We sell toys through chain stores and need a new lead item for the gift season.
Children aged five and up want a character that moves, lights up and talks, and parents want it under a mid-range price.

1. A remote-controlled toy astronaut robot, about 220 mm tall. To suit our gift box it may be 180 mm wide with its arms down. It may weigh 500 g with batteries.
2. On smooth indoor floors it travels forward at 0.15 m/s or more on fresh batteries. It also turns on the spot, so that a child can steer it anywhere.
3. Its feet appear to walk. Each toe lifts by at least 5 mm.
4. The child sets the arms by hand, at least 100 degrees forward and 100 degrees back from hanging. They stay where they are put.
5. Eyes and chest light up, and it plays speech and effects.
6. We buy the 2.4 GHz handset elsewhere. It must work without being aimed, and the robot must stop when the signal ends.
7. It runs on 4.5 V from household batteries, for at least two hours of driving.
8. Children will hold it still while it runs, drag it backward, press on its feet and force its arms. Nothing may break or overheat.
9. It must pass EN 71 and EN IEC 62115. Batteries may be reached only with a tool, and whatever fastens their cover must not get lost.
10. We plan 100,000 a year. Factory cost should stay under US$8, without handset and batteries.
11. The maker is a general toy factory with hand assembly lines. It has the usual local suppliers for castings, printed card, electronics, sheet metal, textiles, plastics, turned parts, wood, wire goods and rubber.

## Design

**What the floor and the child ask**

I budget 380 g with batteries. A count with real cells may come nearer 420 g, so I take 4.1 N of weight. Rolling at a resistance of 0.05 needs 0.2 N, or 3 mN m on a 15 mm wheel. Turning is harder, because the front support skids sideways. With half the weight on it, friction of 0.3 and 58 mm of lever, it resists with 36 mN m. Two wheels 72.5 mm apart overcome that with 0.5 N each, about 15 mN m together. Abuse sets the other loads: held wheels, pressed feet, forced arms, and the 90 N pull of the toy test.

**Boots that only seem to walk**

A robot that truly walks must bring its weight over one foot at every step. At 0.15 m/s and two strides a second each step is nearly 40 mm long, and a 220 mm figure with a large head would fall often. I let it roll instead. Two 30 mm wheels hide beside a fixed base, a small roller runs in front, and two boot shells rock outside them.

The roller is 5 mm wide, crowned and of acetal, since it must skid in a turn. The gearbox reaches 12.7 mm below the axle, which leaves 2.3 mm above the floor. That suits smooth floors only.

**One motor for driving and turning**

Two motors would steer both ways and reverse, but they need a second gear train and a second motor bridge. The US$8 aim speaks against both. A single motor with a freewheel on one side is cheaper still, but the robot would then circle around the standing wheel, 72.5 mm away, and not turn on the spot.

I use a swing gear. The last shaft drives the left wheel directly. It also drives a ten-tooth gear on an arm. Running forward, the arm rests where that gear meets an idler, and both wheels turn the same way. In reverse a light spring's friction carries the arm over by 176 degrees. The gear then meets the right wheel's gear directly, and the wheels turn against each other.

The motor is a brushed 130 size, 6,000 rpm at 1 mN m. Stages of 10:36, 10:36 and 10:40 give 51.84:1:

- Speed: 116 rpm × 94 mm = 0.18 m/s.
- Torque: 1 × 51.84 × 0.7 = 36 mN m, against the 15 that a turn needs.

Gears are moulded at module 0.5. The first two stages pair nylon pinions with acetal wheels. The last pair, to the left wheel, is acetal on acetal, slow and greased. The swing gear and its idler are nylon. All but the output gears turn on 2 mm steel shafts, and the wheels' acetal sleeves run in the ABS case.

**When a hand holds the wheels**

A ratchet on the first gear shaft lets go. On the axle the same ratchet would need 14.4 times the spring force, about 19 N. Here a spring of 0.27 N/mm, pressed by 4.7 mm as the teeth ride up, gives 1.3 N on four 30 degree teeth. I estimate that it slips at 3.6 to 6.8 mN m, depending on grease. The stalled motor would give 2.6 × 3.6 × 0.9 = 8.4 there, so the ratchet slips first. At its rated 1 mN m the motor gives 3.2 there, so the margin is thin when the teeth are slippery. For a jam, the controller stops the motor after a second above 0.5 A. A ratchet that slips at about 0.43 A doesn't trip it, and would rattle for as long as the wheels are held. A lower limit might stop a turn as well, which needs under half the rated torque: the rotor's momentum helps it over the teeth, so the mean current of a slipping ratchet may sink toward that of a turn. The controller must therefore also stop the motor after 30 seconds of one unbroken command, or 5.4 m of travel, until the child lets go of the key. That isn't in the model yet. A child who presses again starts the rattle again, so wear and heat in repeated holds are to be tested.

Dragged backward, the arm swings over and the wheels oppose each other until the tyres skid. With the roller lifted, at 2 N on a tyre and friction of 0.8, that is 24 mN m, or 2.4 N on a tooth of the output gear.

**Rocking the boots**

Each boot hangs on a 10 mm post, 40 mm from the axle. A pin 3 mm off the axle's centre runs in a slot inside it, which gives 8.6 degrees and lifts the toe by about 8 mm. Both cranks sit on flats of one through axle, half a turn apart, so the boots stay in opposite phase even in a turn. The right wheel runs free on that axle.

Ribs in each boot land on the base just past the stroke and take a press there. At mid-stroke a press still reaches the crank, and turns it until the ribs land. The heels are swept up by 10 degrees, and the soles stay 4.6 mm off the floor.

**Batteries low, head high**

Three cells give 4.5 V. Motor, sound, lamps and receiver take about 0.44 A, so two hours need 0.9 Ah. AAA cells give less than that at this current. C cells would add some 125 g and pass 500 g. AA cells keep under 500 g; whether they give 0.9 Ah before the 3.3 V regulator drops out must be worked out from their discharge curve.

They lie across the base, ahead of the axle. Lengthwise they would need about 54 mm with their contacts, and there are 51 between hinge and gearbox. Stamped spring-steel contacts join them. Each plus tongue lies behind shoulders that only the cell's pip passes, so a reversed cell makes no contact.

The door swings on a steel pin in front and closes with two M2.5 screws, which clips keep in the door.

**Arms that give way**

Fingertips 78 mm below the shoulder hang level with the boots, which reach 48 mm out there, while the shoulder's centre stands at 45. I therefore slope the arms out by 18 degrees. The robot is then 159 mm wide.

Each arm turns on a 10 mm stub. A 2 mm silicone ring, squeezed by nearly a fifth between the stub's flange and the torso wall, holds the pose. I estimate 70 mN m, while an arm of 14 g needs about 6. There is no stop inside to break: the hand comes to rest on helmet or visor.

**Shells that trap everything**

At 100,000 a year every plastic piece is injection moulded, mostly with walls of 1.5 to 2 mm and 0.6 degrees of draft. Each is moulded in its own colour, which saves painting. ABS does for the shells, clear polycarbonate for visor and chest lens, and PC-ABS for the door.

Head and torso split into front and rear halves. The seams trap ears, neck and shoulder stubs, so these need no screws. One screw, 2.6 × 8, serves in 27 places. Axle and headed pins are made from steel wire, which wastes less than turning.

**Leads through a narrow waist**

One board stands in the chest, behind its lens. It carries receiver, controller, motor bridge and voice chip. Two battery and two motor leads stand in a comb on the gearbox, so that they pass up the column as the upper base comes down. Four thin wires go through the hollow neck to the eyes. Every lead to the board ends in a keyed plug.

**Closing and opening it**

The gearbox is stacked in its right half, closed, and fitted with wheels and cranks. It goes into the lower base, and the upper base closes over it. The torso front slides onto the column, and the boots go onto their posts. With the front face down, head and arms are laid in, the leads plugged, and the back screwed on. Four screws open the back again for board, speaker and switch. The gearbox is not meant for repair.

**Check against the brief**

1. Height 220 mm and width 159 mm: met. Mass, 380 to 420 g estimated: to be weighed.
2. Speed 0.18 m/s by calculation: met. Turning on the spot: to be tested, since it rests on the light spring's friction. It turns one way only, and it can't reverse in a straight line. Whether that steers it anywhere is a question to the buyer; if not, it needs a second motor.
3. Toe lift of 8 mm, both boots: met.
4. Arms, 121 degrees forward and 139 back: met. Holding friction: to be tested.
5. Eye lamps and speaker are drawn. Chest lamp and voice chip are still missing from the drawn board: not shown. The speaker is small, at 0.25 W, and the voice chip's pinout must be confirmed on the first board.
6. Radio needs no aiming, and the controller must stop the motor when the signal ends: to be programmed and tested. The buyer must name the handset's protocol, which the receiver has to match.
7. 4.5 V: met. Two hours: to be tested.
8. Abuse: to be tested, above all the ratchet's slip torque, its wear and heat in repeated holds, a press on a boot at mid-stroke, and dragging under a pressing hand. For the last two, the stresses in crank pin and gear teeth must be calculated first.
9. Tool access and captive screws: met. The rest of both standards: to be tested.
10. Cost: not costed, so US$8 stays open until parts, tooling and labour are priced. One motor, unpainted colours, one main screw and wire-made pins serve it.
11. Suppliers: met. Plastics, rubber, sheet metal, wire goods and electronics cover all pieces made for it.

Other weak spots are the 2.3 mm floor clearance and the three-point stance, which narrows toward the front and may tip when pushed sideways. Its tipping angle has to be found from the centre of mass before release; two rollers set apart would widen the stance.

design.py (build123d, millimetres) builds the pieces and their assembly, and ends with product, the parts list, where each made piece names the folder of its shop programs. Its other words: bodies: what moves as one, the first standing still; joins: how the copies of a body hold; joints: a tree, each at 0 in the pose drawn; lifted: off the floor for this move; flexible: thin and springy; stops: copies that meet at the end of a range; loops: pins that close a linkage; couples: gears, screws, belts and cables; rolls: how it runs on the floor; cables: drawn only; order: each copy with the way it comes from, and how far; show: about six seconds of the product at work; comes_out: pulls right out; along: threaded on before the wire is fixed; bends: pressed aside as the other moves; yearly: how many are made in a year; spec: the ratings, loads, sizes and flows of such a product; drives: what moves each axis. Part 1 of 3:

FILE: design.py
"""Remote-controlled toy astronaut: it rolls on two wheels, spins by a swing gear, rocks its boots, and has posable arms.

The shells are drawn where they stand in the robot; ears, arms and running parts about their own axes.
The robot faces -y, and its left side is +x.
"""

from bisect import bisect
from functools import cache
from itertools import accumulate
from math import acos, asin, atan2, copysign, cos, degrees, hypot, pi, radians, sin, sqrt, tan

from build123d import *


# ---- Mouldings and their screws
DRAFT, SHUT_OFF = 0.6, 3.5  # on walls, and on edges where steel shuts on steel
SCREW_D, SCREW_LENGTH = 2.6, 8  # thread-forming
PILOT_D, PASS_D, BOSS_D, WELL_BORE, WELL_D = 2.2, 2.8, 5.4, 5.4, 8.2
PILOT_DEPTH, WELL_FLOOR = 7.2, 1.6
LIP_HEIGHT, LIP_WIDTH, LIP_PLAY = 1.2, 0.85, 0.1  # stepped seam
CEMENT = 0.06  # bond line
WALL_CORNER = 0.75  # where a wall meets its floor
LEAD_IN = 0.4  # at the mouths of bores

# ---- Head
HEAD_Z, HEAD_R, HEAD_DEPTH, HEAD_WALL, CHEEK_X = 172.5, 46, 38.5, 1.8, 40.5
VISOR = [(0, 177.3), (4.8, 178.6), (10, 181.4), (16, 183.6), (22, 183.6), (28, 180.2), (32.5, 173), (34.4, 163.5), (33.2, 154.5), (28.5, 146.5), (21, 141), (12, 137.8), (0, 136.5)]
VISOR_RIM = [(4.8, -0.4), (3.8, 0.7), (3, 1.1), (1.6, 1.3)]  # out from the opening, up from the helmet
VISOR_BEVEL = [(2.6, 1.6), (1.5, 0.7), (0, -0.9)]
VISOR_WALL, VISOR_FLANGE, VISOR_EDGE = 1.5, 2, [(0.9, -4), (2.9, -1.2)]
CHIN_TAB = [(-7.6, 133.4), (7.6, 133.4), (3.8, 139.4), (-3.8, 139.4)]
FACE_SUNK, FACE_WALL, FACE_BACK, FACE_BEVEL = 5, 1.3, -4.5, [(-1.4, -5.5), (0.7, -2.9)]
EYE_X, EYE_Z, EYE_WIDTH, EYE_HEIGHT, EYE_PROUD, RELIEF_BEVEL = 17, 169.3, 13, 20.5, 1.1, 0.45
SMILE_X, SMILE_Z, SMILE_RISE, SMILE_WIDTH, SMILE_CORNER, SMILE_PROUD = 17, 146.4, 3, 3, 1, 1.1  # the lower edge, at the middle
TRACES = [[(-30, 167.5), (-22, 167.5)], [(-27.5, 172.5), (-27.5, 167.5)], [(-25.3, 172.5), (-25.3, 167.5)],
          [(-12, 165), (-8, 169), (6.5, 169)], [(-7.3, 169), (-7.3, 171.5), (6.5, 171.5)], [(1.5, 171.5), (1.5, 176)], [(6.5, 177.5), (6.5, 143)],
          [(1, 165), (1, 151.2), (-1.6, 148.6)], [(3.7, 161), (3.7, 153.9), (1, 151.2)], [(-8.5, 165.5), (-8.5, 162), (-6, 159.5), (-6, 155), (-3, 152), (-3, 148.6)],
          [(-30, 157.5), (-6, 157.5)], [(-19, 157.5), (-19, 155)], [(-16.2, 151), (-16.2, 155), (-28, 155), (-28, 151), (-25.2, 148.2), (-20, 148.2), (-16.7, 151.5)],
          [(-20, 148.2), (-18.3, 146.5), (-14.2, 146.5), (-14.2, 149.5)], [(-12, 149), (-12, 145), (-5, 145), (-5, 147.5)], [(-15.5, 141.5), (-14, 143), (14, 143), (18, 147), (24.5, 147)],
          [(10.3, 149), (10.3, 160), (13.3, 163)], [(16.2, 151), (16.2, 160)], [(16.2, 153), (29, 153)], [(20, 161), (31, 161)]]  # circuit lines
TRACE_WIDTH, TRACE_PROUD, TRACE_PADS = 0.9, 0.5, [(6.5, 161.8, 5.6), (-6, 159.8, 2.6)]
FACE_SCREW_X, FACE_SCREW_Z, LED_SEAT_Y, FACE_RIB_X, FACE_RIB_Z = 27, 188.5, -19, 21, 139.5
HEAD_SCREWS = [(side * x, z) for x, z in ((14, 193), (9.8, 131.9)) for side in (-1, 1)]
CAP_Z, CAP_HALF_WIDTH, CAP_DEPTH, CAP_HEIGHT, CAP_FULLNESS = 176, 45.7, 39.5, 44.4, 2.3
PEAK_PROUD, CAP_EDGE_R, CAP_PLAY = 1.1, 0.9, 0.15
CAP_ARCH = [(0, 200), (11, 198.4), (20.5, 194), (30, 186.8), (36, 181), (40, 178.4), (44, 178.4), (50, 182)]
CAP_PEAK = [(0, 183.4), (6, 184.7), (12.6, 188), (20.5, 193.6), (25, 197.5)]
CAP_PEG_X, PEG_D = 12, 3
EAR_Z, EAR_R, EAR_HEIGHT, EAR_BUTTON_R, EAR_TIP = 168, 17, 10.6, 9.8, 14.5
EAR_NECK_R, EAR_FLANGE_R, EAR_BORE_R, EAR_FLAT = 15, 16.4, 13.4, 14.6
# The antenna: height, outer side, inner side, and half depth
ANTENNA = [(177, 50.4, 32, 7.5), (195, 50, 34, 6.5), (204, 49.7, 35.3, 6), (209.5, 49.4, 37.2, 5.7), (211.6, 48.9, 38.3, 5.1), (213, 47.6, 39.8, 3.8), (213.7, 45.6, 42, 1.8), (213.8, 44.4, 43.2, 0.6)]
ANTENNA_FOOT, ANTENNA_FULLNESS, ANTENNA_PLAY = 181.2, 2.6, 0.35
ANTENNA_WALL, MAST_TOP, MAST_THICK, MAST_RIB = 1.6, 200, 2.4, 1.4  # it is cemented over a mast of the ear
NECK_X, NECK_Y, NECK_WALL, NECK_FLANGE, DECK_Z, DECK_WALL = 7, 8, 1.6, 4, 119.6, 1.6  # keyed spigot

# ---- Torso: height, half width, depth in front of the seam, and behind it
TORSO = [(49, 21, 18, 17), (51.5, 26.5, 22.8, 20.6), (56, 31.2, 27.4, 24.4), (62, 34.3, 31.3, 27.4), (66.5, 35.8, 32.9, 28.6), (72, 37.2, 34.3, 29.8), (80, 38, 35.5, 30.8), (86, 38, 36, 31), (96, 37.3, 35.7, 30.8),
         (104, 35.7, 34.5, 29.8), (111, 33.6, 32.7, 28.4), (116, 31.6, 31, 27), (123, 27.7, 27.3, 24.2), (128, 23.6, 22.8, 20.8), (130.4, 21.4, 19.8, 19.2)]
TORSO_WALL, TORSO_FULLNESS = 2, 2.4
HIP_NOTCH_X, HIP_NOTCH_Z = 23.6, 66.5
PELVIS_Y, PELVIS_Z, PELVIS_RISE = 22.5, 51.7, 5.8  # its lower edge is an arc from notch to notch
BELT_Z, BELT_WIDTH, BELT_DEPTH, BELT_ARCH_R = 79.2, 2.6, 0.7, 19.6
LENS_Z, LENS_Y, LENS_TILT, LENS_R, LENS_CROWN, BEZEL_R = 80.6, -35.6, 4, 12.4, 2.2, 17.5
LENS_SEAT, LENS_FLANGE_R, LENS_FLANGE, LENS_WALL, GRID_PITCH = 3.2, 14.4, 1.3, 1.6, 2
BELLY_PAD = [(0, 59.8), (6.5, 61.4), (10.4, 64.4), (12.4, 65.5), (13.9, 63.2), (11.4, 59.2), (5.8, 56.2), (0, 55.3)]
BELLY_PROUD, STEM_WIDTH, STEM_PROUD = 0.4, 7.8, 0.25
CHEST_PLATE = [(0, 111.2), (7, 111.2), (12.8, 111.3), (15.8, 113.2), (19, 116.2), (22.4, 114.8), (25, 109.5), (27.6, 102.5), (29.3, 96), (30, 90), (26.6, 87.6), (22.3, 87), (19.8, 91.6), (15.5, 98.4), (8.6, 102.7), (0, 104.1)]
COLLAR_PLATE = [(0, 136), (14, 136), (18.6, 133), (18.5, 127), (16.6, 120.4), (12.6, 116.8), (6, 115.9), (0, 115.6)]
COLLAR_PANEL = [(0, 136), (11, 136), (14.8, 133), (14.4, 127), (13.4, 122.6), (11, 120.5), (5, 119.9), (0, 119.7)]
PLATE_SUNK, CHEST_PROUD, COLLAR_PROUD, PANEL_PROUD = 0.9, 0.15, 0.45, 0.95
CHEST_PEGS, COLLAR_PEGS, PLATE_PEG_D = [(-25, 96), (25, 96)], [(-9, 124.6), (9, 124.6)], 1.8
TORSO_SCREWS = [(side * x, z) for x, z in ((19, 112.5), (29.5, 74.3)) for side in (-1, 1)]
BOARD_WIDTH, BOARD_HEIGHT, BOARD_THICK, BOARD_Y, BOARD_Z, BOARD_SCREW_X = 45, 34, 1.6, -17, 91, 18.5
BOARD_CORNER, BOARD_HOLE_D = 2, 2.7
SOCKETS = {"battery": (17, -12), "switch": (9, -12), "motor": (-14, -12), "right eye": (-14, 13), "left eye": (-6.5, 13), "speaker": (17.5, 6.4)}  # on the board
SPEAKER_D, SPEAKER_Z, SPEAKER_Y, SPEAKER_DEPTH, CLAMP_SCREW_X = 27, 98, 25, 6, 19.5
PAD_D, PAD_THICK, PAD_SQUEEZE = 12, 2, 0.3  # foam behind the speaker
CLAMP_Y = SPEAKER_Y - SPEAKER_DEPTH - PAD_THICK * (1 - PAD_SQUEEZE)
SWITCH_Z, SWITCH_Y, SWITCH_SCREW_X, SWITCH_TRAVEL = 74.3, 22, 7.5, 3

# ---- Arms: u runs down the arm, v forward, w out along the shoulder's axis
SHOULDER_X, SHOULDER_Z, SHOULDER_TILT = 44.8, 112, 18
BALL_R, BALL_FLAT, BALL_FLAT_R, ARM_WALL = 14.7, 10.3, 12, 1.5
UPPER_ARM_D, ARM_KINK, ARM_BOW, ELBOW_U, ELBOW_W = 14, 6, 1.2, 28, 7.8
# The seam from the elbow on: u, w, and the degrees by which the hand is turned in, thumb first
HAND = [(ELBOW_U, ELBOW_W, 0), (33, 8.2, 6), (40, 8.1, 14), (48, 7.4, 15), (58, 5.4, 15), (68, 3.2, 15), (78, 0.5, 15), (92, -3.6, 15)]
# The cuff: u, half width, and its height from the seam to the back of the hand and to the palm
CUFF = [(27.2, 5, 5, 5), (28.2, 8, 6.8, 8.6), (29.8, 9.9, 8, 10.3), (32.5, 11, 9.4, 10.8), (36.5, 12, 10.4, 10.7), (45.5, 15, 10.7, 9.7), (52, 16.4, 11.5, 9.8), (55.4, 15.2, 11.6, 9), (57.8, 13.4, 11, 5.6),
        (59.4, 11.4, 9, 3.8), (60.2, 8, 4.6, 3.2)]
CUFF_FULLNESS = 2.3
# Each digit: root, degrees from u toward v, length, half width, and its heights outward and inward
FINGERS = [((50, 9.4), 6, 22, 5.8, 6.9, 6), ((50, 0), 0, 28.2, 5.8, 7.8, 6), ((50, -9.4), -8, 25, 5.8, 6.9, 6)]
THUMB = ((41.8, 8), 68, 22.5, 5.9, 6.2, 5.4)
FINGER_TIP, THUMB_TIP = (8, 13, 6), (11, 15, 6.5)  # the lengths over which a digit tapers at its sides, its back and its pad
KNUCKLE, KNUCKLE_WIDTH, KNUCKLE_DEPTH = 11.5, 1, 0.3  # a groove, measured from the tip
STUB_D, STUB_WALL_END, RING_CORD, RING_GAP, FLANGE_D, FLANGE_THICK, RING_RAMP, RING_RAMP_LENGTH = 10, 13.9, 2, 1.66, 14, 2.6, 0.6, 2
ARM_BACK, ARM_FORWARD = 139.5, 121.7  # until the hand lies against the helmet, which is its stop
CUFF_SCREW_U, FINGER_PEG_U, ARM_SEAM = 37.5, 69.5, 0.2
ARM_POSES = {-1: 0, 1: -10}  # forward, right and left

# ---- Boots, with the sole level: height, outer side, front, and heel
HIP_Y, HIP_Z, BOOT_X, BOOT_WALL, BOOT_FULLNESS, BOOT_FLARE = -8, 39, 8, 1.5, 4.4, 0.05
BOOT = [(8, 55.7, -55.3, 49.5), (18, 55.7, -55.3, 49.5), (22, 54, -53.6, 49.2), (26, 51.4, -49, 48.4), (29.3, 49.2, -42.4, 47), (30.3, 49, -42, 46.7), (33, 48.7, -41.6, 45.6), (37, 47, -40.2, 42.8), (40.5, 44.6, -37.8, 38.6),
        (43, 42.2, -34.6, 34), (44, 41.7, -34, 33), (48.6, 40.7, -32, 28.6), (50.4, 39.4, -28.4, 25.4), (56, 38.4, -25, 20.5), (60, 36.2, -22, 16), (63, 33, -19, 10.5), (64.6, 29, -17, 6), (65.6, 23, -15, 2), (67, 12, -12, -2)]
LEG_X, CUFF_TOP, HEEL_X = 26.2, 49.6, 32.6
STRAP_Z, STRAP_HEIGHT, STRAP_END, STRAP_PROUD = 36, 6.8, 42, 0.45
ANKLE_X, ANKLE_Y, ANKLE_Z, ANKLE_R = 47.5, 8, 26, 8.5
LEG_PANEL = [(-22, 50.6), (-19.6, 58), (-14, 62), (-2, 62.3), (7, 58.5), (13, 50.6)]  # as seen from the side
SOLE_Z, SOLE_TOP, SOLE_PLATE, TREAD_INSET, TREAD_SUNK = 10, 18.6, 1.6, 1.2, 0.4
SOLE_RIM = [(SOLE_Z, 1.3), (10.4, 2.3), (11.3, 3.1), (12.6, 3.5), (15, 3.2), (17, 2.4), (18.2, 1.4), (SOLE_TOP, 0.4), (18.8, -0.8), (19.4, -3.6)]  # height, and out from the boot
SOLE_WIDEST, SOLE_DIP = SOLE_RIM[3][0], 2.8  # the rim is lower along the side than at toe and heel
HEEL_Y, HEEL_RISE = 30, 10
POST_D, POST_ROOT_X, POST_END_X, WASHER_D, POST_RIB_X, POST_RIB_Z = 10, 31, 38.4, 12, 19.3, 31
TOE_STOP_Z, HEEL_STOP_Y, HEEL_STOP_Z, HEEL_STOP_X, STOP_GAP = 34, 19, 38, (28.2, 30.6), 0.25  # where a boot that is pushed lands on the base

# ---- Base: height, half width, front, and back
BASE = [(9.5, 31.2, -44.6, 44.8), (18, 31, -43, 44.5), (26, 30.8, -39.8, 43.2), (31, 30.5, -36.4, 41), (37, 28.2, -31.8, 36.8), (44, 24.6, -26.4, 31.4), (50, 21.9, -22.8, 26), (55, 20.9, -21.4, 22.4), (61, 20.3, -20.6, 20.6), (70.3, 19.6, -19.6, 19)]
BASE_WALL, BASE_CORNER, PLATE_Z = 1.6, 4.5, 8
LUG_Z, LUG_X, LUG_Y, STEADY_X, STEADY_Z = 68.6, 25, 12, 14, 67  # the column's hold in the torso
HINGE_Y, HINGE_Z, HINGE_R, HINGE_MIDDLE, HINGE_END = -42.3, 7, 2.2, 15, 31.2
PIN_D, PIN_SEAT, PIN_BORE, PIN_HEAD_D, PIN_HEAD = 2, 1.98, 2.1, 2.7, 0.8
HINGE_PIN_LENGTH, ROLLER_PIN_LENGTH, KNURL_LENGTH, PIN_POINT, ROLLER_CHEEK_X, ROLLER_CHEEK_R = 54, 11, 2.4, 0.3, 5.5, 2
SHORT_PIN_LENGTH, TENON_D, TENON_LENGTH, TENON_SEAT = 13.4, 1.8, 2.8, 1.78
ROLLER_Y, ROLLER_D, ROLLER_WIDTH = -34, 10, 5
ROLLER_GATE_R, GEAR_GATE_R, GATE_POCKET_D, GATE_SUNK = 2.5, 2.15, 2.4, 0.6  # gates on running faces lie sunk
CELL_D, CELL_LENGTH, CELL_Y, CELL_Z, CELL_PITCH = 14.3, 50.3, -13.3, 17, 14.8  # IEC R6 (AA)
BAY_X, BAY_WALL, MARK_X, MARK_SIZE = 27.4, 1.4, 15, 5
DOOR_Z, DOOR_X, DOOR_PLAY, DOOR_SCREW_X, DOOR_SCREW_Y, DOOR_TAB = 5.4, 28.9, 0.3, 24, 15, 4
DOOR_SCREW_LENGTH, DOOR_SCREW_WAIST, DOOR_SCREW_PITCH, NUT_Z, NUT_THICK = 8, 5.8, 0.45, 11.4, 2  # captive M2.5
CLIP_BORE, CLIP_D, CLIP_THICK = 1.9, 4.5, 0.5  # DIN 6799
CONTACT_THICK, CONTACT_WIDTH, CONTACT_HEIGHT, CONTACT_X, CONTACT_FOOT, SHOULDER_FACE = 0.25, 10, 10.7, 27.2, 9.5, 25.65
# The minus leaf is folded up from the plate's foot. It presses a cell of 49.2 with 2 N, and one of 50.5 with 4.5 N
LEAF_WIDTH, LEAF_ROOT, LEAF_LENGTH, LEAF_ANGLE, LEAF_FREE, LEAF_RADIUS, LEAF_K = 7, 0.1, 10.6, 3, 12, 1, 0.5
# The plus tongue is short, gives one degree to that force, and lies 0.5 behind a shoulder that only the cell's pip passes
TONGUE_WIDTH, TONGUE_ROOT, TONGUE_LENGTH, TONGUE_ANGLE, TONGUE_FREE, TONGUE_GAP = 4, 4.3, 3.4, 13, 1, 0.6
TAG_WIDTH, TAG_LENGTH, TAG_HOLE_D, CONTACT_CORNER, BARB, BARB_FOOT, BARB_LENGTH = 3, 13.3, 1.2, 0.4, 0.35, 1, 1.2
TONGUE_BEND, TAG_Y = radians(TONGUE_ANGLE) * (LEAF_RADIUS + LEAF_K * CONTACT_THICK), CONTACT_HEIGHT + TAG_LENGTH - TAG_WIDTH / 2
PIP_X = CONTACT_X - CONTACT_THICK - LEAF_RADIUS * (1 - cos(radians(TONGUE_ANGLE))) - TONGUE_LENGTH * sin(radians(TONGUE_ANGLE))
BASE_SCREWS = [(side * x, y, z) for x, y, z in ((22.3, CELL_Y - CELL_PITCH / 2, 30), (24.4, 38.6, 20)) for side in (-1, 1)]
CASE_SCREWS, CASE_LUG_THICK, CASE_POST = [(21.9, 31, 16), (-21.9, 7, 32.3)], 1.8, 6.8  # on the plate and on the roof of the cell bay
COLUMN_MOUTH, COMB_X, COMB_Y, COMB_Z, COMB_MOUTH = 26, -9, -2, 60, 2.5  # the leads stand in a comb on the gearbox, under the column's open top
POWER, SIGNAL = 1.2, 0.9  # leads of 26 and 30 AWG

# ---- Drive
AXLE_Y, WHEEL_R, AXLE_D, AXLE_FLAT, AXLE_END, AXLE_BORE, HUBS_MEET, PRESS = 24, 15, 3, 1, 43.3, 3.1, 4, 0.09
TYRE_X, TYRE_WIDTH, TYRE_THICK, WHEEL_X, WHEEL_WIDTH = 34, 4.5, 1.7, 32.2, 7.5
COGS, COG_WIDTH, COG_LENGTH, COG_HEIGHT = 12, 2.4, 2, 0.7
THROW, CRANK_PIN_D, CRANK_HUB_X, CRANK_X, CRANK_PIN_END = 3, 4, 37.5, 44.3, 48.3
MODULE, PINION, SPUR, OUTPUT, SHIFT, BACKLASH, MESH_PLAY = 0.5, 10, 36, 40, 0.3, 0.06, 0.04
CLUTCH_BEARING, MOTOR_BEARING, IDLER_BEARING = 120, 170, 50.5  # degrees from +y toward +z, from the compound shaft, the clutch and the axle
CASE_X, CASE_WALL, CASE_ROOM, SPIGOT_D, SPIGOT_LENGTH = 18.3, 1.5, 0.7, 4.3, 1.2
MOTOR_WIDTH, MOTOR_FLATS, MOTOR_LENGTH, MOTOR_SHAFT, MOTOR_NOSE_D, MOTOR_NOSE = 20, 15, 25, 9.5, 6.15, 1.6  # FA-130
MOTOR_PINION_D, MOTOR_PINION_BORE, MOTOR_PLAY, NOSE_SEAT_D, PINION_ROOM_D = 6.06, 1.94, 0.1, 6.2, 7.2
PINION_SPACING, SPRING_D, SPRING_WIRE, SPRING_COILS, SPRING_FREE = 5.25, 7.2, 0.4, 3, 7.8
RATCHET_R, RATCHET_TOOTH, RATCHET_RAMP, QUILL_D, QUILL_FLATS = 3.8, 0.5, 30, 4.4, 3.7
DRAG_D, DRAG_WIRE, DRAG_FREE = 2.6, 0.2, 3
JOURNAL_D, SLEEVE_END_D, SLEEVE_FLATS, SLEEVE_END, THRUST_X = 7, 6.4, 5.6, 36, 12.2
CASE_EARS = [(39.6, 18), (-4.8, 30.9), (6, 54.6)]
# Where each wheel lies along its shaft
MOTOR_PINION_X, CLUTCH_PINION_X, SPRING_X, CLUTCH_GEAR_X, CLUTCH_X = (12, 18.6), (4.6, 8.5), (9.4, 13), (13, 15.5), (-3.3, 18.3)
COMPOUND_GEAR_X, COMPOUND_PINION_X, LEFT_OUTPUT_X, RIGHT_OUTPUT_X = (5.6, 8.1), (-0.7, 12.1), (8.5, 12), (-5.2, -1.7)
IDLER_X, DRAG_X, SWING_ARM_X, SWING_HUB_END, IDLER_PIN_X, HUB_END = (-5.2, 2.8), (2.8, 4.4), (-9.8, -5.8), -12.9, 3.1, 15.8
SHAFT_LENGTH, COMPOUND_SHAFT_X, CLUTCH_SHAFT_X = 35, -16.7, -14

AXLE = Vector(0, AXLE_Y, WHEEL_R)
HIP = Vector(0, HIP_Y, HIP_Z)
X, Y, Z = Vector(1, 0, 0), Vector(0, 1, 0), Vector(0, 0, 1)


def bearing(angle):
    """The direction across the axles at that angle from +y toward +z."""
    return Vector(0, cos(radians(angle)), sin(radians(angle)))


def angle_of(way):
    return degrees(atan2(way.Z, way.Y))


HALF_STROKE = degrees(asin(THROW / (AXLE - HIP).length))
SLOT_ANGLE = angle_of(AXLE - HIP) + HALF_STROKE
CRANK = bearing(SLOT_ANGLE + 90) * THROW
RIGHT_BOOT_POSE = angle_of(AXLE - CRANK - HIP) - SLOT_ANGLE


SPUR_SPACING = MODULE * (PINION + SPUR) / 2 + MESH_PLAY
OUTPUT_SPACING = MODULE * (PINION + OUTPUT) / 2 + MESH_PLAY
COMPOUND = AXLE + Z * OUTPUT_SPACING
CLUTCH = COMPOUND + bearing(CLUTCH_BEARING) * SPUR_SPACING
MOTOR = CLUTCH + bearing(MOTOR_BEARING) * (SPUR_SPACING - MESH_PLAY)  # the play of the clutch gear on its quill opens this mesh
IDLER = AXLE + bearing(IDLER_BEARING) * OUTPUT_SPACING
SWING_FORWARD = angle_of(IDLER - COMPOUND) + degrees(acos((IDLER - COMPOUND).length / 2 / PINION_SPACING))
SWING_REVERSE = 270 - degrees(acos(PINION_SPACING / 2 / OUTPUT_SPACING))
SWING = COMPOUND + bearing(SWING_FORWARD) * PINION_SPACING
CASE_FLOOR = CASE_X - CASE_WALL
MOTOR_FACE = MOTOR_LENGTH - CASE_FLOOR


# ---------------------------------------------------------------- Shapes that many pieces use

def rod(start, way, length, d, draft=0.0):
    """A pin or hole of diameter d at start, which narrows along way by the draft."""
    plane = Plane(origin=start, z_dir=way)
    if not draft:
        return Solid.make_cylinder(d / 2, length, plane)
    return Solid.make_cone(d / 2, d / 2 - length * tan(radians(draft)), length, plane)


def block(xs, ys, zs, way=None, draft=DRAFT):
    """A wall, rib or pocket between those bounds, which narrows along way by the draft."""
    low, high = Vector(min(xs), min(ys), min(zs)), Vector(max(xs), max(ys), max(zs))
    size = high - low
    if way is None:
        return Solid.make_box(*size, Plane(low))
    across = Y if way.X else X
    up = across.cross(way)
    width, length, height = (abs(size.dot(v)) for v in (across, way, up))
    lean = length * tan(radians(draft))
    corner = (low + high) / 2 - (across * width + way * length + up * height) / 2
    return Solid.make_wedge(width, length, height, lean, lean, width - lean, height - lean, Plane(corner, across, up))


def both(first, second):
    """What two bodies have in common."""
    return Part([solid for shape in ShapeList([first & second]) for solid in shape.solids()])


def blend(rows, count):
    """Rows at even steps on curves that pass through the given rows and never overshoot them."""
    steps = [hypot(b[0] - a[0], max(abs(v - u) for u, v in zip(a[1:], b[1:]))) for a, b in zip(rows, rows[1:])]
    rates = [[(v - u) / h for u, v in zip(a, b)] for a, b, h in zip(rows, rows[1:], steps)]
    slopes = [rates[0], *([2 * p * q / (p + q) if p * q > 0 else 0 for p, q in zip(a, b)] for a, b in zip(rates, rates[1:])), rates[-1]]
    run, out = [0, *accumulate(steps)], []
    for i in range(count):
        s = run[-1] * i / (count - 1)
        k = min(bisect(run, s), len(steps)) - 1
        t, h = (s - run[k]) / steps[k], steps[k]
        out.append([(1 + 2 * t) * (1 - t) ** 2 * a + t * (1 - t) ** 2 * h * p + t * t * (3 - 2 * t) * b + t * t * (t - 1) * h * q for a, b, p, q in zip(rows[k], rows[k + 1], slopes[k], slopes[k + 1])])
    return out


def row_at(rows, station):
    """The sizes at a station between rows; beyond the ends they run straight on."""
    k = min(max(bisect([r[0] for r in rows], station), 1), len(rows) - 1)
    a, b = rows[k - 1], rows[k]
    return [u + (v - u) * (station - a[0]) / (b[0] - a[0]) for u, v in zip(a, b)]


def offset_rows(rows, offset, count, span=None):
    """Rows of the surface that lies offset outside the given one (inside, if negative), as a rolling ball finds it."""
    fine = blend(rows, 200)
    first, last = span or (rows[0][0], rows[-1][0])
    turns = [radians(a) for a in range(-84, 85, 4)]
    pick, out = max if offset > 0 else min, []
    for k in range(121):
        station = first + (last - first) * k / 120
        near = [(row_at(fine, station + offset * sin(t)), offset * cos(t)) for t in turns]
        out.append([station, *(copysign(1, size) * pick(copysign(1, size) * row[i] + grow for row, grow in near) for i, size in enumerate(rows[0]) if i)])
    return blend(out, count)


def arch(foot, across, up, fullness, draft=0.0, steps=14, flare=0.0):
    """Half an oval from foot + across over foot + up to foot - across. Fullness 2 is an ellipse, 4 nearly square; its legs lean in by the draft, and flare lifts its far side."""
    lean = up.length * tan(radians(draft)) / across.length
    turns = [k * pi / 400 for k in range(401)]
    rise = [sin(t) ** (2 / fullness) if 0 < k < 400 else 0 for k, t in enumerate(turns)]
    reach = [(1 - lean * r) * copysign(abs(cos(t)) ** (2 / fullness), cos(t)) for t, r in zip(turns, rise)]
    fine = [foot + across * a + up * (r * (1 - flare * a)) for a, r in zip(reach, rise)]
    run = [0, *accumulate((b - a).length for a, b in zip(fine, fine[1:]))]
    spots = [(bisect(run, s := run[-1] * k / steps) - 1, s) for k in range(1, steps)]
    points = [fine[0], *(fine[i] + (fine[i + 1] - fine[i]) * ((s - run[i]) / (run[i + 1] - run[i])) for i, s in spots), fine[-1]]
    ways = [(up * way - across * lean).normalized() * (run[-1] / steps) for way in (1, -1)]
    return Edge.make_spline(points, ways, parameters=list(range(steps + 1)), scale=False)


def oval(place, fullness=2.0, steps=24):
    """A closed curve through place(a, b), where a and b run round from -1 to 1. Fullness 2 is an ellipse."""
    turns = [(sin(2 * pi * k / steps), -cos(2 * pi * k / steps)) for k in range(steps)]
    reach = [(abs(a) ** fullness + abs(b) ** fullness) ** (-1 / fullness) for a, b in turns]
    return Wire([Edge.make_spline([place(a * r, b * r) for (a, b), r in zip(turns, reach)], periodic=True, parameters=list(range(steps + 1)))])


def closed(edge, *corners):
    """An open curve, closed by straight lines from its end through the corners."""
    points = [edge @ 1, *corners, edge @ 0]
    return Wire([edge, *(Edge.make_line(a, b) for a, b in zip(points, points[1:]))])


def outline(half, grow, depth):
    """A closed curve as seen from the front, from the (x, z) of its +x half, clockwise from the top; depth(x, z) gives its y."""
    points = [*half, *((-x, z) for x, z in half[-2:0:-1])]
    around = list(zip(points[-1:] + points[:-1], points, points[1:] + points[:1]))
    grown = [(x - grow * (b[1] - a[1]) / hypot(b[0] - a[0], b[1] - a[1]), z + grow * (b[0] - a[0]) / hypot(b[0] - a[0], b[1] - a[1])) for a, (x, z), b in around]
    run = [0, *accumulate(hypot(b[0] - p[0], b[1] - p[1]) for _, p, b in around)]
    return Wire([Edge.make_spline([Vector(x, depth(x, z), z) for x, z in grown], periodic=True, parameters=run)])


def prism(half, grow, back, front, draft=DRAFT):
    """An outline drawn forward from y = back, where it is grown, to y = front; it narrows by the draft."""
    lean = abs(front - back) * tan(radians(draft))
    return Solid.make_loft([outline(half, grow, lambda x, z: back), outline(half, grow - lean, lambda x, z: front)], ruled=True)


def mouth(start, way, d, lead=LEAD_IN):
    """The chamfer at the start of a bore."""
    return rod(start, way, lead + 0.05, d + 2 * lead, 45)


def gate_pocket(at, way):
    """A dimple that keeps a gate's vestige under a running face."""
    return rod(at, way, GATE_SUNK, GATE_POCKET_D, 20)


def pilot(start, way, depth=PILOT_DEPTH):
    """The cored hole in which a screw forms its thread."""
    return rod(start, way, depth, PILOT_D, DRAFT)


def boss(x, z, face, way, length, depth=PILOT_DEPTH):
    """A screw boss that ends at y = face and grows along way into its shell, and its pilot hole."""
    return rod((x, face, z), way, length, BOSS_D - 0.2, -DRAFT), pilot((x, face, z), way, depth)


def well(foot, way, length):
    """The tube of a sunk screw that stands at foot, and the holes for its head and shank."""
    foot = Vector(foot)
    return rod(foot, way, length, WELL_D - 0.2, -DRAFT), [rod(foot + way * WELL_FLOOR, way, length, WELL_BORE, -DRAFT), rod(foot - way * 2, way, WELL_FLOOR + 3, PASS_D)]


# ---------------------------------------------------------------- Head

@cache
def helmet(offset, side):
    """The head's spheroid, offset outward, for use on its front (side -1) or rear."""
    r, depth = HEAD_R + offset, HEAD_DEPTH + offset
    ball = Solid.make_sphere(r, Plane((0, 0, 0), x_dir=Y * -side, z_dir=X))
    return ball.transform_geometry(Matrix([[1, 0, 0, 0], [0, depth / r, 0, 0], [0, 0, 1, HEAD_Z]]))


def on_helmet(offset):
    return lambda x, z: -(HEAD_DEPTH + offset) * sqrt(1 - (hypot(x, z - HEAD_Z) / (HEAD_R + offset)) ** 2)


def cheeks(offset, side, past=0.0):
    """All that lies between the two flats for the ears, on one side of the seam or on past it."""
    return block((-CHEEK_X - offset, CHEEK_X + offset), (-past * side, 60 * side), (100, 240), Y * side)


def visor_band(steps, first, last):
    """A body that follows the visor's opening over the helmet, between two flat ends (grow, y)."""
    ends = [outline(VISOR, grow, lambda x, z, y=y: y) for grow, y in (first, last)]
    return Solid.make_loft([ends[0], *(outline(VISOR, grow, on_helmet(up)) for grow, up in steps), ends[1]], ruled=True)


def ear_place(side):
    """The seat of the left (side 1) or right ear: z points out, y up."""
    return Plane((side * CHEEK_X, 0, EAR_Z), x_dir=Y * side, z_dir=X * side).location


def ear_key(grow, span):
    """What is taken off an ear's neck to key it: a flat that leans to both sides of the head's seam."""
    with BuildPart() as key:
        with BuildSketch(Plane.XY.offset(span[0])):
            edge = 10 * tan(radians(SHUT_OFF)) - EAR_FLAT - grow
            Polygon((0, -EAR_FLAT - grow), (-10, edge), (-10, -20), (10, -20), (10, edge), align=None)
        extrude(amount=span[1] - span[0], dir=Z)
    return key.part


def ear_holes(grow=0.0, reach=3.0):
    keyed = rod((0, 0, -3), Z, 3 + reach, 2 * (EAR_NECK_R + 0.1 + grow)) - ear_key(0.1 + grow, (-4, 4 + reach))
    return [ear_place(side) * keyed for side in (-1, 1)]


def cap_peg_holes(grow=0.0, reach=10.0):
    return [rod((side * CAP_PEG_X, 0, HEAD_Z + HEAD_R - 6), Z, reach, PEG_D + 0.2 + 2 * grow) for side in (-1, 1)]


def neck(offset, side, low, high, draft=DRAFT):
    """One half of the neck's spigot, offset outward."""
    return block((-NECK_X - offset, NECK_X + offset), (0, side * (NECK_Y + offset)), (low, high), Y * side, draft)


def head_lip(play):
    ring = rod((0, 0, HEAD_Z), Y, LIP_HEIGHT + 2 * play, 2 * (HEAD_R - HEAD_WALL + LIP_WIDTH + play)) - rod((0, -1, HEAD_Z), Y, 4, 2 * (HEAD_R - HEAD_WALL + 0.03 - play))
    return both(ring, block((-36 - play, 36 + play), (-1, 3), (HEAD_Z - 37.5 - play, 240))) - block((-CAP_PEG_X - 3 + play, CAP_PEG_X + 3 - play), (-1, 3), (HEAD_Z, 240))


def head_half(side, posts):
    with BuildPart() as half:
        add(both(helmet(0, side), cheeks(0, side)))
        if side < 0:
            add(visor_band(VISOR_RIM, (VISOR_RIM[0][0], -1), (0.6, -46)))
            add(visor_band(VISOR_BEVEL, (VISOR_BEVEL[0][0] + 0.6, -50), (0, -5)), mode=Mode.SUBTRACT)
            with BuildSketch(Plane.XZ.offset(14)):
                Polygon(*CHIN_TAB, align=None)
                fillet(vertices().group_by(Axis.Y)[-1], 1.6)
            add(both(extrude(amount=22, taper=1, mode=Mode.PRIVATE), helmet(1.7, side)))
        # Neck spigot, with a flange on each side of the torso's deck
        add(neck(0, side, DECK_Z - 1.2, HEAD_Z - HEAD_R + 4))
        add([neck(NECK_FLANGE, side, z, z + 1.7) for z in (DECK_Z - 1.8, DECK_Z + DECK_WALL + 0.1)])
        add(both(helmet(-HEAD_WALL, side), cheeks(-HEAD_WALL, side, 2)).cut(*posts), mode=Mode.SUBTRACT)
        add(neck(-NECK_WALL, side, DECK_Z - 5, HEAD_Z - HEAD_R + 6), mode=Mode.SUBTRACT)
        add(ear_holes() + cap_peg_holes(), mode=Mode.SUBTRACT)
    return half.part


def make_head_front():
    bosses = [boss(x, z, 0, -Y, 36) for x, z in HEAD_SCREWS] + [boss(side * FACE_SCREW_X, FACE_SCREW_Z, FACE_BACK - 1.6, -Y, 26) for side in (-1, 1)]
    with BuildPart() as head:
        add(head_half(-1, [post for post, _ in bosses]))
        add(head_lip(0))
        add([hole for _, hole in bosses], mode=Mode.SUBTRACT)
    return head.part


def well_outlets(grow=0.0):
    """The two lower wells are open below where the helmet would run out to a feather edge."""
    return [block((x - 2.1 - grow, x + 2.1 + grow), (6.2 - grow, 20), (z - 6, z), -Y) for x, z in HEAD_SCREWS if z < HEAD_Z]


def make_head_rear():
    wells = [well((x, 0, z), Y, 40) for x, z in HEAD_SCREWS]
    with BuildPart() as head:
        add(head_half(1, [tube for tube, _ in wells]))
        add([hole for _, holes in wells for hole in holes] + well_outlets(), mode=Mode.SUBTRACT)
        add(head_lip(LIP_PLAY), mode=Mode.SUBTRACT)
        # Two ribs back the face plate's lower rim against a push on the visor
        add([both(block((x - 0.9, x + 0.9), (FACE_BACK + 0.1, 23), (FACE_RIB_Z - 3, FACE_RIB_Z + 3), -Y), helmet(-0.7, 1)) for x in (-FACE_RIB_X, FACE_RIB_X)])
    return head.part


def make_visor():
    with BuildPart() as visor:
        add(helmet(-HEAD_WALL - 0.04, -1))
        add(helmet(-HEAD_WALL - VISOR_WALL, -1), mode=Mode.SUBTRACT)
        add(prism(VISOR, VISOR_FLANGE + 0.1, -2, -45), mode=Mode.INTERSECT)
        add(visor_band(VISOR_EDGE, (VISOR_EDGE[0][0], -1), (VISOR_EDGE[-1][0], -46)), mode=Mode.INTERSECT)
    return visor.part


def eye(side, grow):
    plane = Plane.XZ.shift_origin((side * EYE_X, 0, EYE_Z))
    return Solid.make_loft([Wire([Edge.make_ellipse(EYE_WIDTH / 2 + grow + g, EYE_HEIGHT / 2 + grow + g, plane.offset(y))]) for y, g in ((15, 0.3), (40, -0.3))], ruled=True)


def relief(shape, proud):
    """A feature that stands proud of the face, with a bevelled edge."""
    pad = both(shape, helmet(proud - FACE_SUNK, -1)).solid()
    return pad.chamfer(RELIEF_BEVEL, None, pad.faces().sort_by(Axis.Y)[0].edges())


def make_face_plate():
    with BuildPart() as face:
        # The rim presses the visor against the helmet
        add(both(helmet(-HEAD_WALL - VISOR_WALL - 0.04, -1), prism(VISOR, VISOR_FLANGE - 0.1, FACE_BACK, -45)))
        add(visor_band(FACE_BEVEL, (FACE_BEVEL[0][0], -7), (FACE_BEVEL[-1][0], -46)) - helmet(-FACE_SUNK, -1), mode=Mode.SUBTRACT)
        add([relief(eye(side, 0), EYE_PROUD) for side in (-1, 1)])
        with BuildSketch(Plane.XZ.offset(14)):
            with BuildLine():
                low, high = (ThreePointArc((-x, z + SMILE_RISE), (0, z), (x, z + SMILE_RISE)) for x, z in ((SMILE_X + 0.5, SMILE_Z), (SMILE_X - 0.3, SMILE_Z + SMILE_WIDTH)))
                Line(low @ 0, high @ 0)
                Line(low @ 1, high @ 1)
            make_face()
            fillet(vertices(), SMILE_CORNER)
        add(relief(extrude(amount=26, dir=-Y, mode=Mode.PRIVATE), SMILE_PROUD))
        with BuildSketch(Plane.XZ.offset(14)):
            for line in TRACES:
                for (x0, z0), (x1, z1) in zip(line, line[1:]):
                    SlotCenterPoint(((x0 + x1) / 2, (z0 + z1) / 2), (x1, z1), TRACE_WIDTH)
            for x, z, d in TRACE_PADS:
                with Locations((x, z)):
                    Circle(d / 2)
        add(both(extrude(amount=26, mode=Mode.PRIVATE), helmet(TRACE_PROUD - FACE_SUNK, -1)))
        add(both(helmet(-FACE_SUNK - FACE_WALL, -1), prism(VISOR, 0.5, FACE_BACK + 1, -44)), mode=Mode.SUBTRACT)
        # Lamp holders and screw tabs
        add([both(rod((side * EYE_X, LED_SEAT_Y, EYE_Z), -Y, 15, 7.3, -DRAFT), helmet(-FACE_SUNK - 0.6, -1)) for side in (-1, 1)])
        add([both(rod((side * EYE_X, LED_SEAT_Y, EYE_Z), -Y, 15, 5.2, DRAFT), helmet(-FACE_SUNK - 0.3, -1)) for side in (-1, 1)], mode=Mode.SUBTRACT)
        for side in (-1, 1):
            with BuildSketch(Plane.XZ.offset(-FACE_BACK)):
                with Locations((side * (FACE_SCREW_X - 1.5), FACE_SCREW_Z - 3)):
                    SlotCenterPoint((0, 0), (side * 1.5, 3), 6)
            add(extrude(amount=1.6, mode=Mode.PRIVATE) - prism(VISOR, 1, 0, -10))
            add(rod((side * FACE_SCREW_X, 0, FACE_SCREW_Z), -Y, 8, PASS_D), mode=Mode.SUBTRACT)
    return face.part


def cap_edge(half, side, shut, lift=0.0):
    """What lies between a curve, as seen from the front, and the height shut, drawn out from the seam with draft."""
    points = [*((-x, z) for x, z in half[:0:-1]), *half]
    wires = []
    for y, up in ((0, -0.4), (60 * side, 0.8)):
        curve = Edge.make_spline([Vector(x, y, z + up + lift) for x, z in points])
        wires.append(closed(curve, Vector(half[-1][0], y, shut), Vector(-half[-1][0], y, shut)))
    return Solid.make_loft(wires, ruled=True)


@cache
def crown(offset):
    """The head's whole spheroid, offset outward, from the foot of the cap up."""
    plane = Plane((0, 0, HEAD_Z), x_dir=-Z, z_dir=X)
    meridian = Edge.make_ellipse(HEAD_R + offset, HEAD_DEPTH + offset, plane, -90, 90)
    return both(Solid.revolve(Face(closed(meridian)), 360, Axis((0, 0, HEAD_Z), Y)), block((-60, 60), (-60, 60), (CAP_Z, 240)))


def cap_room(offset):
    """The head with its flat cheeks, as the cap lies on it."""
    return both(crown(offset), block((-CHEEK_X - offset - 0.15, CHEEK_X + offset + 0.15), (-60, 60), (CAP_Z, 240), Z))


def cap_dome():
    """Fuller than the helmet at the temples, and drawn in to the cheeks at the ears."""
    meridian = arch(Vector(0, 0, 0), X * CAP_HALF_WIDTH, -Z * CAP_HEIGHT, CAP_FULLNESS)
    dome = Solid.revolve(Face(closed(meridian)), 360, Axis.X)
    return dome.transform_geometry(Matrix([[1, 0, 0, 0], [0, CAP_DEPTH / CAP_HEIGHT, 0, 0], [0, 0, 1, CAP_Z]]))


def ear_flank(grow):
    """The cup's curve from its foot to the button, grown outward."""
    return Spline((EAR_R + grow, 0.05), (EAR_R - 1.6 + grow, 6 + grow / 3), (EAR_BUTTON_R + 1.2 + grow / 2, EAR_HEIGHT + grow), tangents=((-0.03, 1), (-1, 0.6)), mode=Mode.PRIVATE)


def ear_dome(side, grow):
    """The room that an ear takes beside the head."""
    with BuildPart() as dome:
        with BuildSketch(Plane.XZ.rotated((0, 0, -90))):
            with BuildLine():
                flank = ear_flank(grow)
                add(flank)
                Polyline(flank @ 1, (0, EAR_HEIGHT + grow), (0, -3), (EAR_R + grow, -3), flank @ 0)
            make_face()
        revolve(axis=Axis.Z)
    return ear_place(side) * dome.part


def make_cap():
    with BuildPart() as cap:
        add(cap_dome())
        add([cap_edge(CAP_ARCH, side, 120) for side in (-1, 1)], mode=Mode.SUBTRACT)
        add([ear_dome(side, CAP_PLAY) for side in (-1, 1)], mode=Mode.SUBTRACT)
        fillet(faces().sort_by(SortBy.AREA)[-1].edges().sort_by(SortBy.LENGTH)[-2:], CAP_EDGE_R)
        add(both(crown(PEAK_PROUD), cap_edge(CAP_PEAK, -1, 210)))
        add(cap_room(CEMENT), mode=Mode.SUBTRACT)
        add(antenna_body(ANTENNA_PLAY), mode=Mode.SUBTRACT)
        add([rod((side * CAP_PEG_X, 0, HEAD_Z + HEAD_R - 0.6), -Z, 4.4, PEG_D, DRAFT) for side in (-1, 1)])
    return cap.part


def ear_room():
    with BuildPart() as room:
        with BuildSketch(Plane.XZ):
            with BuildLine():
                Polyline((0, EAR_TIP - 1.8), (0, -5), (EAR_BORE_R + 0.1, -5), (EAR_BORE_R - 0.05, 4))
                Spline((EAR_BORE_R - 0.05, 4), (10, EAR_HEIGHT - 1.7), (5.5, EAR_TIP - 2.7), (0, EAR_TIP - 1.8), tangents=((-0.05, 1), (-1, 0)))
            make_face()
        revolve(axis=Axis.Z)
    return room.part


def ear_cup():
    under = -HEAD_WALL - 0.15
    with BuildPart() as ear:
        with BuildSketch(Plane.XZ):
            with BuildLine():
                Polyline((0, EAR_TIP), (0, under - 1.4), (EAR_FLANGE_R, under - 1.4), (EAR_FLANGE_R, under), (EAR_NECK_R, under), (EAR_NECK_R, 0.05), (EAR_R, 0.05))
                add(ear_flank(0))
                Polyline((EAR_BUTTON_R + 1.2, EAR_HEIGHT), (EAR_BUTTON_R, EAR_HEIGHT + 0.1), (EAR_BUTTON_R - 0.2, EAR_HEIGHT + 1.1))
                Spline((EAR_BUTTON_R - 0.2, EAR_HEIGHT + 1.1), (6, EAR_TIP - 0.8), (0, EAR_TIP), tangents=((-1, 0.9), (-1, 0)))
            make_face()
        revolve(axis=Axis.Z)
        add(ear_key(0, (under, 0.05)), mode=Mode.SUBTRACT)
    return ear.part


def make_plain_ear():
    with BuildPart() as ear:
        add(ear_cup())
        add(ear_room(), mode=Mode.SUBTRACT)
    return ear.part


@cache
def antenna_body(offset):
    """The antenna, offset outward, as if it ran on into the head and the ear."""
    rows = [row for row in ANTENNA if row[0] <= ANTENNA[-1][0] + offset]
    return Solid.make_loft([oval(lambda a, b: Vector(-(outer + inner) / 2 - ((outer - inner) / 2 + offset) * b, (depth + offset) * a, z), ANTENNA_FULLNESS) for z, outer, inner, depth in blend(rows, 32)])


def antenna_seat(grow=0.0):
    """The head's outline, on which the antenna's open side lies. Its flat leans, so that the antenna's mould shuts there."""
    r = HEAD_R + CEMENT + grow
    knee = Vector(-CHEEK_X - 0.1 - grow, HEAD_Z + sqrt(r ** 2 - (CHEEK_X + 0.1 + grow) ** 2))
    with BuildPart() as seat:
        with BuildSketch(Plane.XZ):
            with BuildLine():
                Polyline((0, HEAD_Z + r), (0, HEAD_Z), (knee.X - (knee.Y - HEAD_Z) * tan(radians(SHUT_OFF)), HEAD_Z), knee)
                RadiusArc(knee, (0, HEAD_Z + r), r)
            make_face()
        extrude(amount=30, both=True)
    return seat.part


def make_antenna():
    with BuildPart() as antenna:
        add(antenna_body(0))
        split(bisect_by=Plane.XY.offset(ANTENNA_FOOT))
        add(antenna_body(-ANTENNA_WALL), mode=Mode.SUBTRACT)
        add([antenna_seat(), ear_dome(-1, CEMENT)], mode=Mode.SUBTRACT)
    return antenna.part


def make_antenna_ear():
    top = MAST_TOP - EAR_Z
    with BuildPart() as ear:
        # A mast with a rib carries the antenna
        add([block((-9, 9), (EAR_R - 3, top), (0.05, MAST_THICK), Z), block((-MAST_RIB / 2, MAST_RIB / 2), (EAR_R - 7, top - 1), (1, 10), Z)])
        add(ear_place(-1).inverse() * antenna_body(-ANTENNA_WALL - CEMENT), mode=Mode.INTERSECT)
        add(ear_cup())
        add(ear_room(), mode=Mode.SUBTRACT)
    return ear.part


# ---------------------------------------------------------------- Torso

@cache
def trunk(offset, side, past=0.0):
    """The front (side -1) or rear half of the torso, offset outward; with past it runs on beyond the seam and the neck."""
    wires = []
    for z, x, front, rear in offset_rows(TORSO, offset, 22, (TORSO[0][0] - min(offset, 0) * 1.2, TORSO[-1][0] + past / 4)):
        curve = arch(Vector(0, 0, z), X * x, Y * (rear if side > 0 else -front), TORSO_FULLNESS, 1.5)
        wires.append(closed(curve, *(Vector(way * x, -side * past, z) for way in (-1, 1) if past)))
    return Solid.make_loft(wires)


def on_trunk(x, z, offset):
    """The y of the torso's front, offset outward."""
    _, half_width, front, _ = row_at(blend(TORSO, 200), z)
    return -(front + offset) * (1 - (x / (half_width + offset)) ** TORSO_FULLNESS) ** (1 / TORSO_FULLNESS)

def hip_notches(grow, side):
    reach = 45 * tan(radians(DRAFT))
    return [block((way * (HIP_NOTCH_X - grow - reach), way * 60), (-3 * side, 42 * side), (30, HIP_NOTCH_Z + grow + reach - 0.3), Y * -side) for way in (-1, 1)]


def column_way(side, grow=0.0):
    """The opening in the pelvis for the base's column."""
    x, y = 21.7 + grow, (22.8 if side > 0 else 22.3) + grow
    way = block((-x, x), (-3 * side, y * side), (0, 64), Y * side)
    return way.fillet(BASE_CORNER - 0.5, way.edges().filter_by(lambda e: abs(e.center().Y) > y - 0.1 and e.length > 50))


def under_pelvis(side, reach=HIP_NOTCH_X + 4):
    """All that lies under the pelvis's arc, which rises toward the seam."""
    radius, wires = (HIP_NOTCH_X ** 2 + PELVIS_RISE ** 2) / (2 * PELVIS_RISE), []
    for y in (-1, 34):
        z, x = PELVIS_Z + (PELVIS_Y - y) * tan(radians(SHUT_OFF)), reach - y * tan(radians(SHUT_OFF))
        ends = [Vector(way * x, y * side, z + radius - sqrt(radius ** 2 - x ** 2)) for way in (-1, 1)]
        wires.append(closed(Edge.make_three_point_arc(ends[0], (0, y * side, z), ends[1]), Vector(x, y * side, 20), Vector(-x, y * side, 20)))
    return Solid.make_loft(wires, ruled=True)


def shoulder_place(side):
    """The centre of the left (side 1) or right ball: z points out along the shoulder's axis, x down the hanging arm."""
    out = Vector(side * cos(radians(SHOULDER_TILT)), 0, sin(radians(SHOULDER_TILT)))
    down = Vector(side * out.Z, 0, -abs(out.X))
    return Plane((side * SHOULDER_X, 0, SHOULDER_Z), x_dir=down, z_dir=out).location


def stub_holes(grow=0.0, reach=8.0):
    return [shoulder_place(way) * rod((0, 0, -STUB_WALL_END - 1.5), Z, reach, STUB_D + 0.25 + 2 * grow) for way in (-1, 1)]


def torso_lip(play):
    def seam(offset):
        rows = offset_rows(TORSO, offset, 12, (83 - play, 96 + play))
        return [Vector(x, 0, z) for z, x, _, _ in rows]
    outer, inner = Edge.make_spline(seam(LIP_WIDTH + play - TORSO_WALL)), Edge.make_spline(seam(0.03 - play - TORSO_WALL))
    strip = Wire([outer, Edge.make_line(outer @ 1, inner @ 1), inner, Edge.make_line(inner @ 0, outer @ 0)])
    lip = Solid.extrude(Face(strip), Y * (LIP_HEIGHT + 2 * play))
    return [lip, lip.mirror(Plane.YZ)]


def lens_place():
    """The chest lens's rim: z points out and a little down, y up."""
    return Plane((0, LENS_Y, LENS_Z), x_dir=X, z_dir=bearing(180 + LENS_TILT)).location


def torso_half(side, posts):
    with BuildPart() as half:
        add(trunk(0, side))
        groove = block((-45, 45), (-side, 40 * side), (BELT_Z - BELT_WIDTH / 2 - 0.3, BELT_Z + BELT_WIDTH / 2 + 0.3), Y * -side)
        if side < 0:
            groove += both(rod((0, -25, LENS_Z), -Y, 15, 2 * BELT_ARCH_R - 0.4, -1), block((-30, 30), (-45, -20), (BELT_Z, 110)))
        add(groove - trunk(-BELT_DEPTH, side, 2), mode=Mode.SUBTRACT)
        seat = rod((0, 0, -BALL_FLAT), -Z, 5, 2 * BALL_FLAT_R + 0.2, -22)
        add([shoulder_place(way) * both(seat, block((-16, 16), (0, 16 * side * way), (-20, -BALL_FLAT - 0.05), Y * (side * way))) for way in (-1, 1)])
        if side < 0:
            add(both(prism(BELLY_PAD, 0.1, -15, -40), trunk(BELLY_PROUD, side)))
            add(both(block((-STEM_WIDTH / 2, STEM_WIDTH / 2), (-19, -32), (TORSO[1][0] - 1, BELLY_PAD[-1][1] + 1.5), -Y), trunk(STEM_PROUD, side)))
            with BuildSketch(Plane(lens_place() * Plane.XZ.location)):
                with BuildLine():
                    Polyline((LENS_R + 1, 0), (0, 0), (0, -6), (BEZEL_R + 0.4, -6), (BEZEL_R - 0.1, -1.7))
                    ThreePointArc((BEZEL_R - 0.1, -1.7), (BEZEL_R - 1.6, -0.7), (LENS_R + 1, 0))
                make_face()
            revolve(axis=Axis(lens_place()))
            add([prism(plate, 0, -8, -42, -DRAFT) - trunk(-PLATE_SUNK, side, 2) for plate in (CHEST_PLATE, COLLAR_PLATE)], mode=Mode.SUBTRACT)
        add(hip_notches(0, side), mode=Mode.SUBTRACT)
        # A deck for the neck, keepers for the column's lugs, ribs that steady its top, and a flat for each friction ring
        ribs = [block((-40, 40), (0, 32 * side), (DECK_Z, DECK_Z + DECK_WALL), Y * side, -DRAFT)]
        ribs += [block((way * (HIP_NOTCH_X - 1.3), way * (HIP_NOTCH_X - 0.1)), (0, 36 * side), (HIP_NOTCH_Z + 1, LUG_Z + 4.6), Y * side, -DRAFT) for way in (-1, 1)]
        column = row_at(blend(BASE, 200), STEADY_Z)[2 if side < 0 else 3]
        ribs += [block((x - 0.7, x + 0.7), (column + 0.15 * side, 36 * side), (STEADY_Z, LUG_Z + 2), Y * side, -DRAFT) for x in (-STEADY_X, STEADY_X)]
        room = trunk(-TORSO_WALL, side, 2).cut(*hip_notches(1.8, side), *shoulder_flats(side))
        add(room.cut(*ribs, *posts), mode=Mode.SUBTRACT)
        add([neck(0.1, side, DECK_Z - 1, DECK_Z + 3), column_way(side), *stub_holes()], mode=Mode.SUBTRACT)
        add(under_pelvis(side), mode=Mode.SUBTRACT)
        add(block((-LUG_X, LUG_X), (0, (LUG_Y + 0.1) * side), (LUG_Z - 0.2, LUG_Z + 1.8), Y * side), mode=Mode.SUBTRACT)
        # Ramps at the seam squeeze the friction rings and guide the neck's flanges as the halves close
        add([shoulder_place(way) * ramp(FLANGE_D / 2 + 1, -STUB_WALL_END, RING_RAMP, RING_RAMP_LENGTH * side * way) for way in (-1, 1)], mode=Mode.SUBTRACT)
        add([ramp(NECK_X + NECK_FLANGE + 1, z, way * LEAD_IN, 3 * LEAD_IN * side) for z, way in ((DECK_Z, 1), (DECK_Z + DECK_WALL, -1))], mode=Mode.SUBTRACT)
    return half.part


def ramp(half_width, level, depth, length):
    """The wedge that is taken off a face at z = level: depth at the seam, and none at y = length."""
    with BuildPart() as wedge:
        with BuildSketch(Plane.YZ):
            Polygon((0, level + depth), (0, level - depth / 2), (1.5 * length, level - depth / 2), align=None)
        extrude(amount=half_width, both=True)
    return wedge.part


def shoulder_flats(side):
    return [shoulder_place(way) * block((-10.5, 10.5), (-3 * side * way, 27 * side * way), (-STUB_WALL_END - 0.28, 0), Y * (-side * way)) for way in (-1, 1)]


def make_torso_front():
    bosses = [boss(x, z, 0, -Y, 36, 15) for x, z in TORSO_SCREWS] + [boss(way * BOARD_SCREW_X, BOARD_Z, BOARD_Y, -Y, 20) for way in (-1, 1)]
    seat = lens_place() * rod((0, 0, -LENS_SEAT - 0.1), Z, 5, 2 * LENS_FLANGE_R + 1.4, -6)
    with BuildPart() as torso:
        add(torso_half(-1, [post for post, _ in bosses] + [seat]))
        add(torso_lip(0))
        add(lens_place() * rod((0, 0, 1), -Z, 9, 2 * LENS_R, -5), mode=Mode.SUBTRACT)
        add(lens_place() * rod((0, 0, -LENS_SEAT), -Z, 4, 2 * LENS_FLANGE_R + 0.3, -6), mode=Mode.SUBTRACT)
        add([hole for _, hole in bosses] + [rod((x, -18, z), -Y, 20, PLATE_PEG_D + 0.1) for x, z in CHEST_PEGS + COLLAR_PEGS], mode=Mode.SUBTRACT)
    return torso.part


def make_torso_rear():
    wells = [well((x, 0, z), Y, 40) for x, z in TORSO_SCREWS]
    bosses = [boss(way * CLAMP_SCREW_X, SPEAKER_Z, CLAMP_Y, Y, 14) for way in (-1, 1)]
    bosses += [(rod((way * SWITCH_SCREW_X, SWITCH_Y, SWITCH_Z), Y, 9, 4.6, -DRAFT), rod((way * SWITCH_SCREW_X, SWITCH_Y, SWITCH_Z), Y, 6.7, 1.8, DRAFT)) for way in (-1, 1)]
    speaker = Vector(0, SPEAKER_Y, SPEAKER_Z)
    seat = rod(speaker - Y * 2.2, Y, 9, SPEAKER_D + 2.6, -DRAFT).cut(rod(speaker, -Y, 3, SPEAKER_D + 0.15, -DRAFT), rod(speaker, Y, 10, SPEAKER_D - 2, DRAFT))
    with BuildPart() as torso:
        add(torso_half(1, [tube for tube, _ in wells] + [post for post, _ in bosses] + [seat]))
        add([hole for _, holes in wells for hole in holes] + [hole for _, hole in bosses] + torso_lip(LIP_PLAY), mode=Mode.SUBTRACT)
        with BuildSketch(Plane.XZ.offset(-SPEAKER_Y)):  # sound holes and the switch's window
            with Locations((0, SPEAKER_Z)):
                Circle(1)
                with PolarLocations(4.5, 6):
                    Circle(1)
                with PolarLocations(9, 12):
                    Circle(1)
            with Locations((0, SWITCH_Z)):
                RectangleRounded(SWITCH_TRAVEL + 3.6, 3.6, 0.3)
        extrude(amount=-10, mode=Mode.SUBTRACT)
    return torso.part


def trim_plate(shape, proud, pegs):
    with BuildPart() as plate:
        add(both(trunk(proud, -1), prism(shape, -0.1, -8, -42, -DRAFT)))
        if shape is COLLAR_PLATE:
            add(both(trunk(PANEL_PROUD, -1), prism(COLLAR_PANEL, 0.2, -9, -42)))
        add(trunk(CEMENT - PLATE_SUNK, -1, 2), mode=Mode.SUBTRACT)
        add([both(rod((x, -40, z), Y, 40, PLATE_PEG_D + 0.1, DRAFT), trunk(-0.4, -1)) - trunk(-TORSO_WALL - 1.2, -1, 2) for x, z in pegs])
    return plate.part


def make_chest_plate():
    return trim_plate(CHEST_PLATE, CHEST_PROUD, CHEST_PEGS)


def make_collar_plate():
    return trim_plate(COLLAR_PLATE, COLLAR_PROUD, COLLAR_PEGS)


def lens_dome(offset):
    radius = (LENS_R ** 2 + LENS_CROWN ** 2) / (2 * LENS_CROWN)
    return Solid.make_sphere(radius + offset, Plane((0, 0, LENS_CROWN - 0.4 - radius), x_dir=-Z, z_dir=X))


def make_chest_lens():
    back = -LENS_SEAT - CEMENT
    with BuildPart() as lens:
        add(both(rod((0, 0, back), Z, 8, 2 * LENS_R + 0.55, 5), lens_dome(0)))
        add(rod((0, 0, back), -Z, LENS_FLANGE, 2 * LENS_FLANGE_R))
        lines = [GRID_PITCH * k for k in range(-5, 6)]
        grid = Part([block((c - 0.4, c + 0.4), (-12, 12), (-4, 3)) for c in lines]) + Part([block((-12, 12), (c - 0.4, c + 0.4), (-4, 3)) for c in lines])
        add(both(rod((0, 0, back - 2), Z, 9, 2 * (LENS_R - 1), 3), lens_dome(-LENS_WALL)) - (grid - lens_dome(-LENS_WALL - 0.25)), mode=Mode.SUBTRACT)
    return lens.part
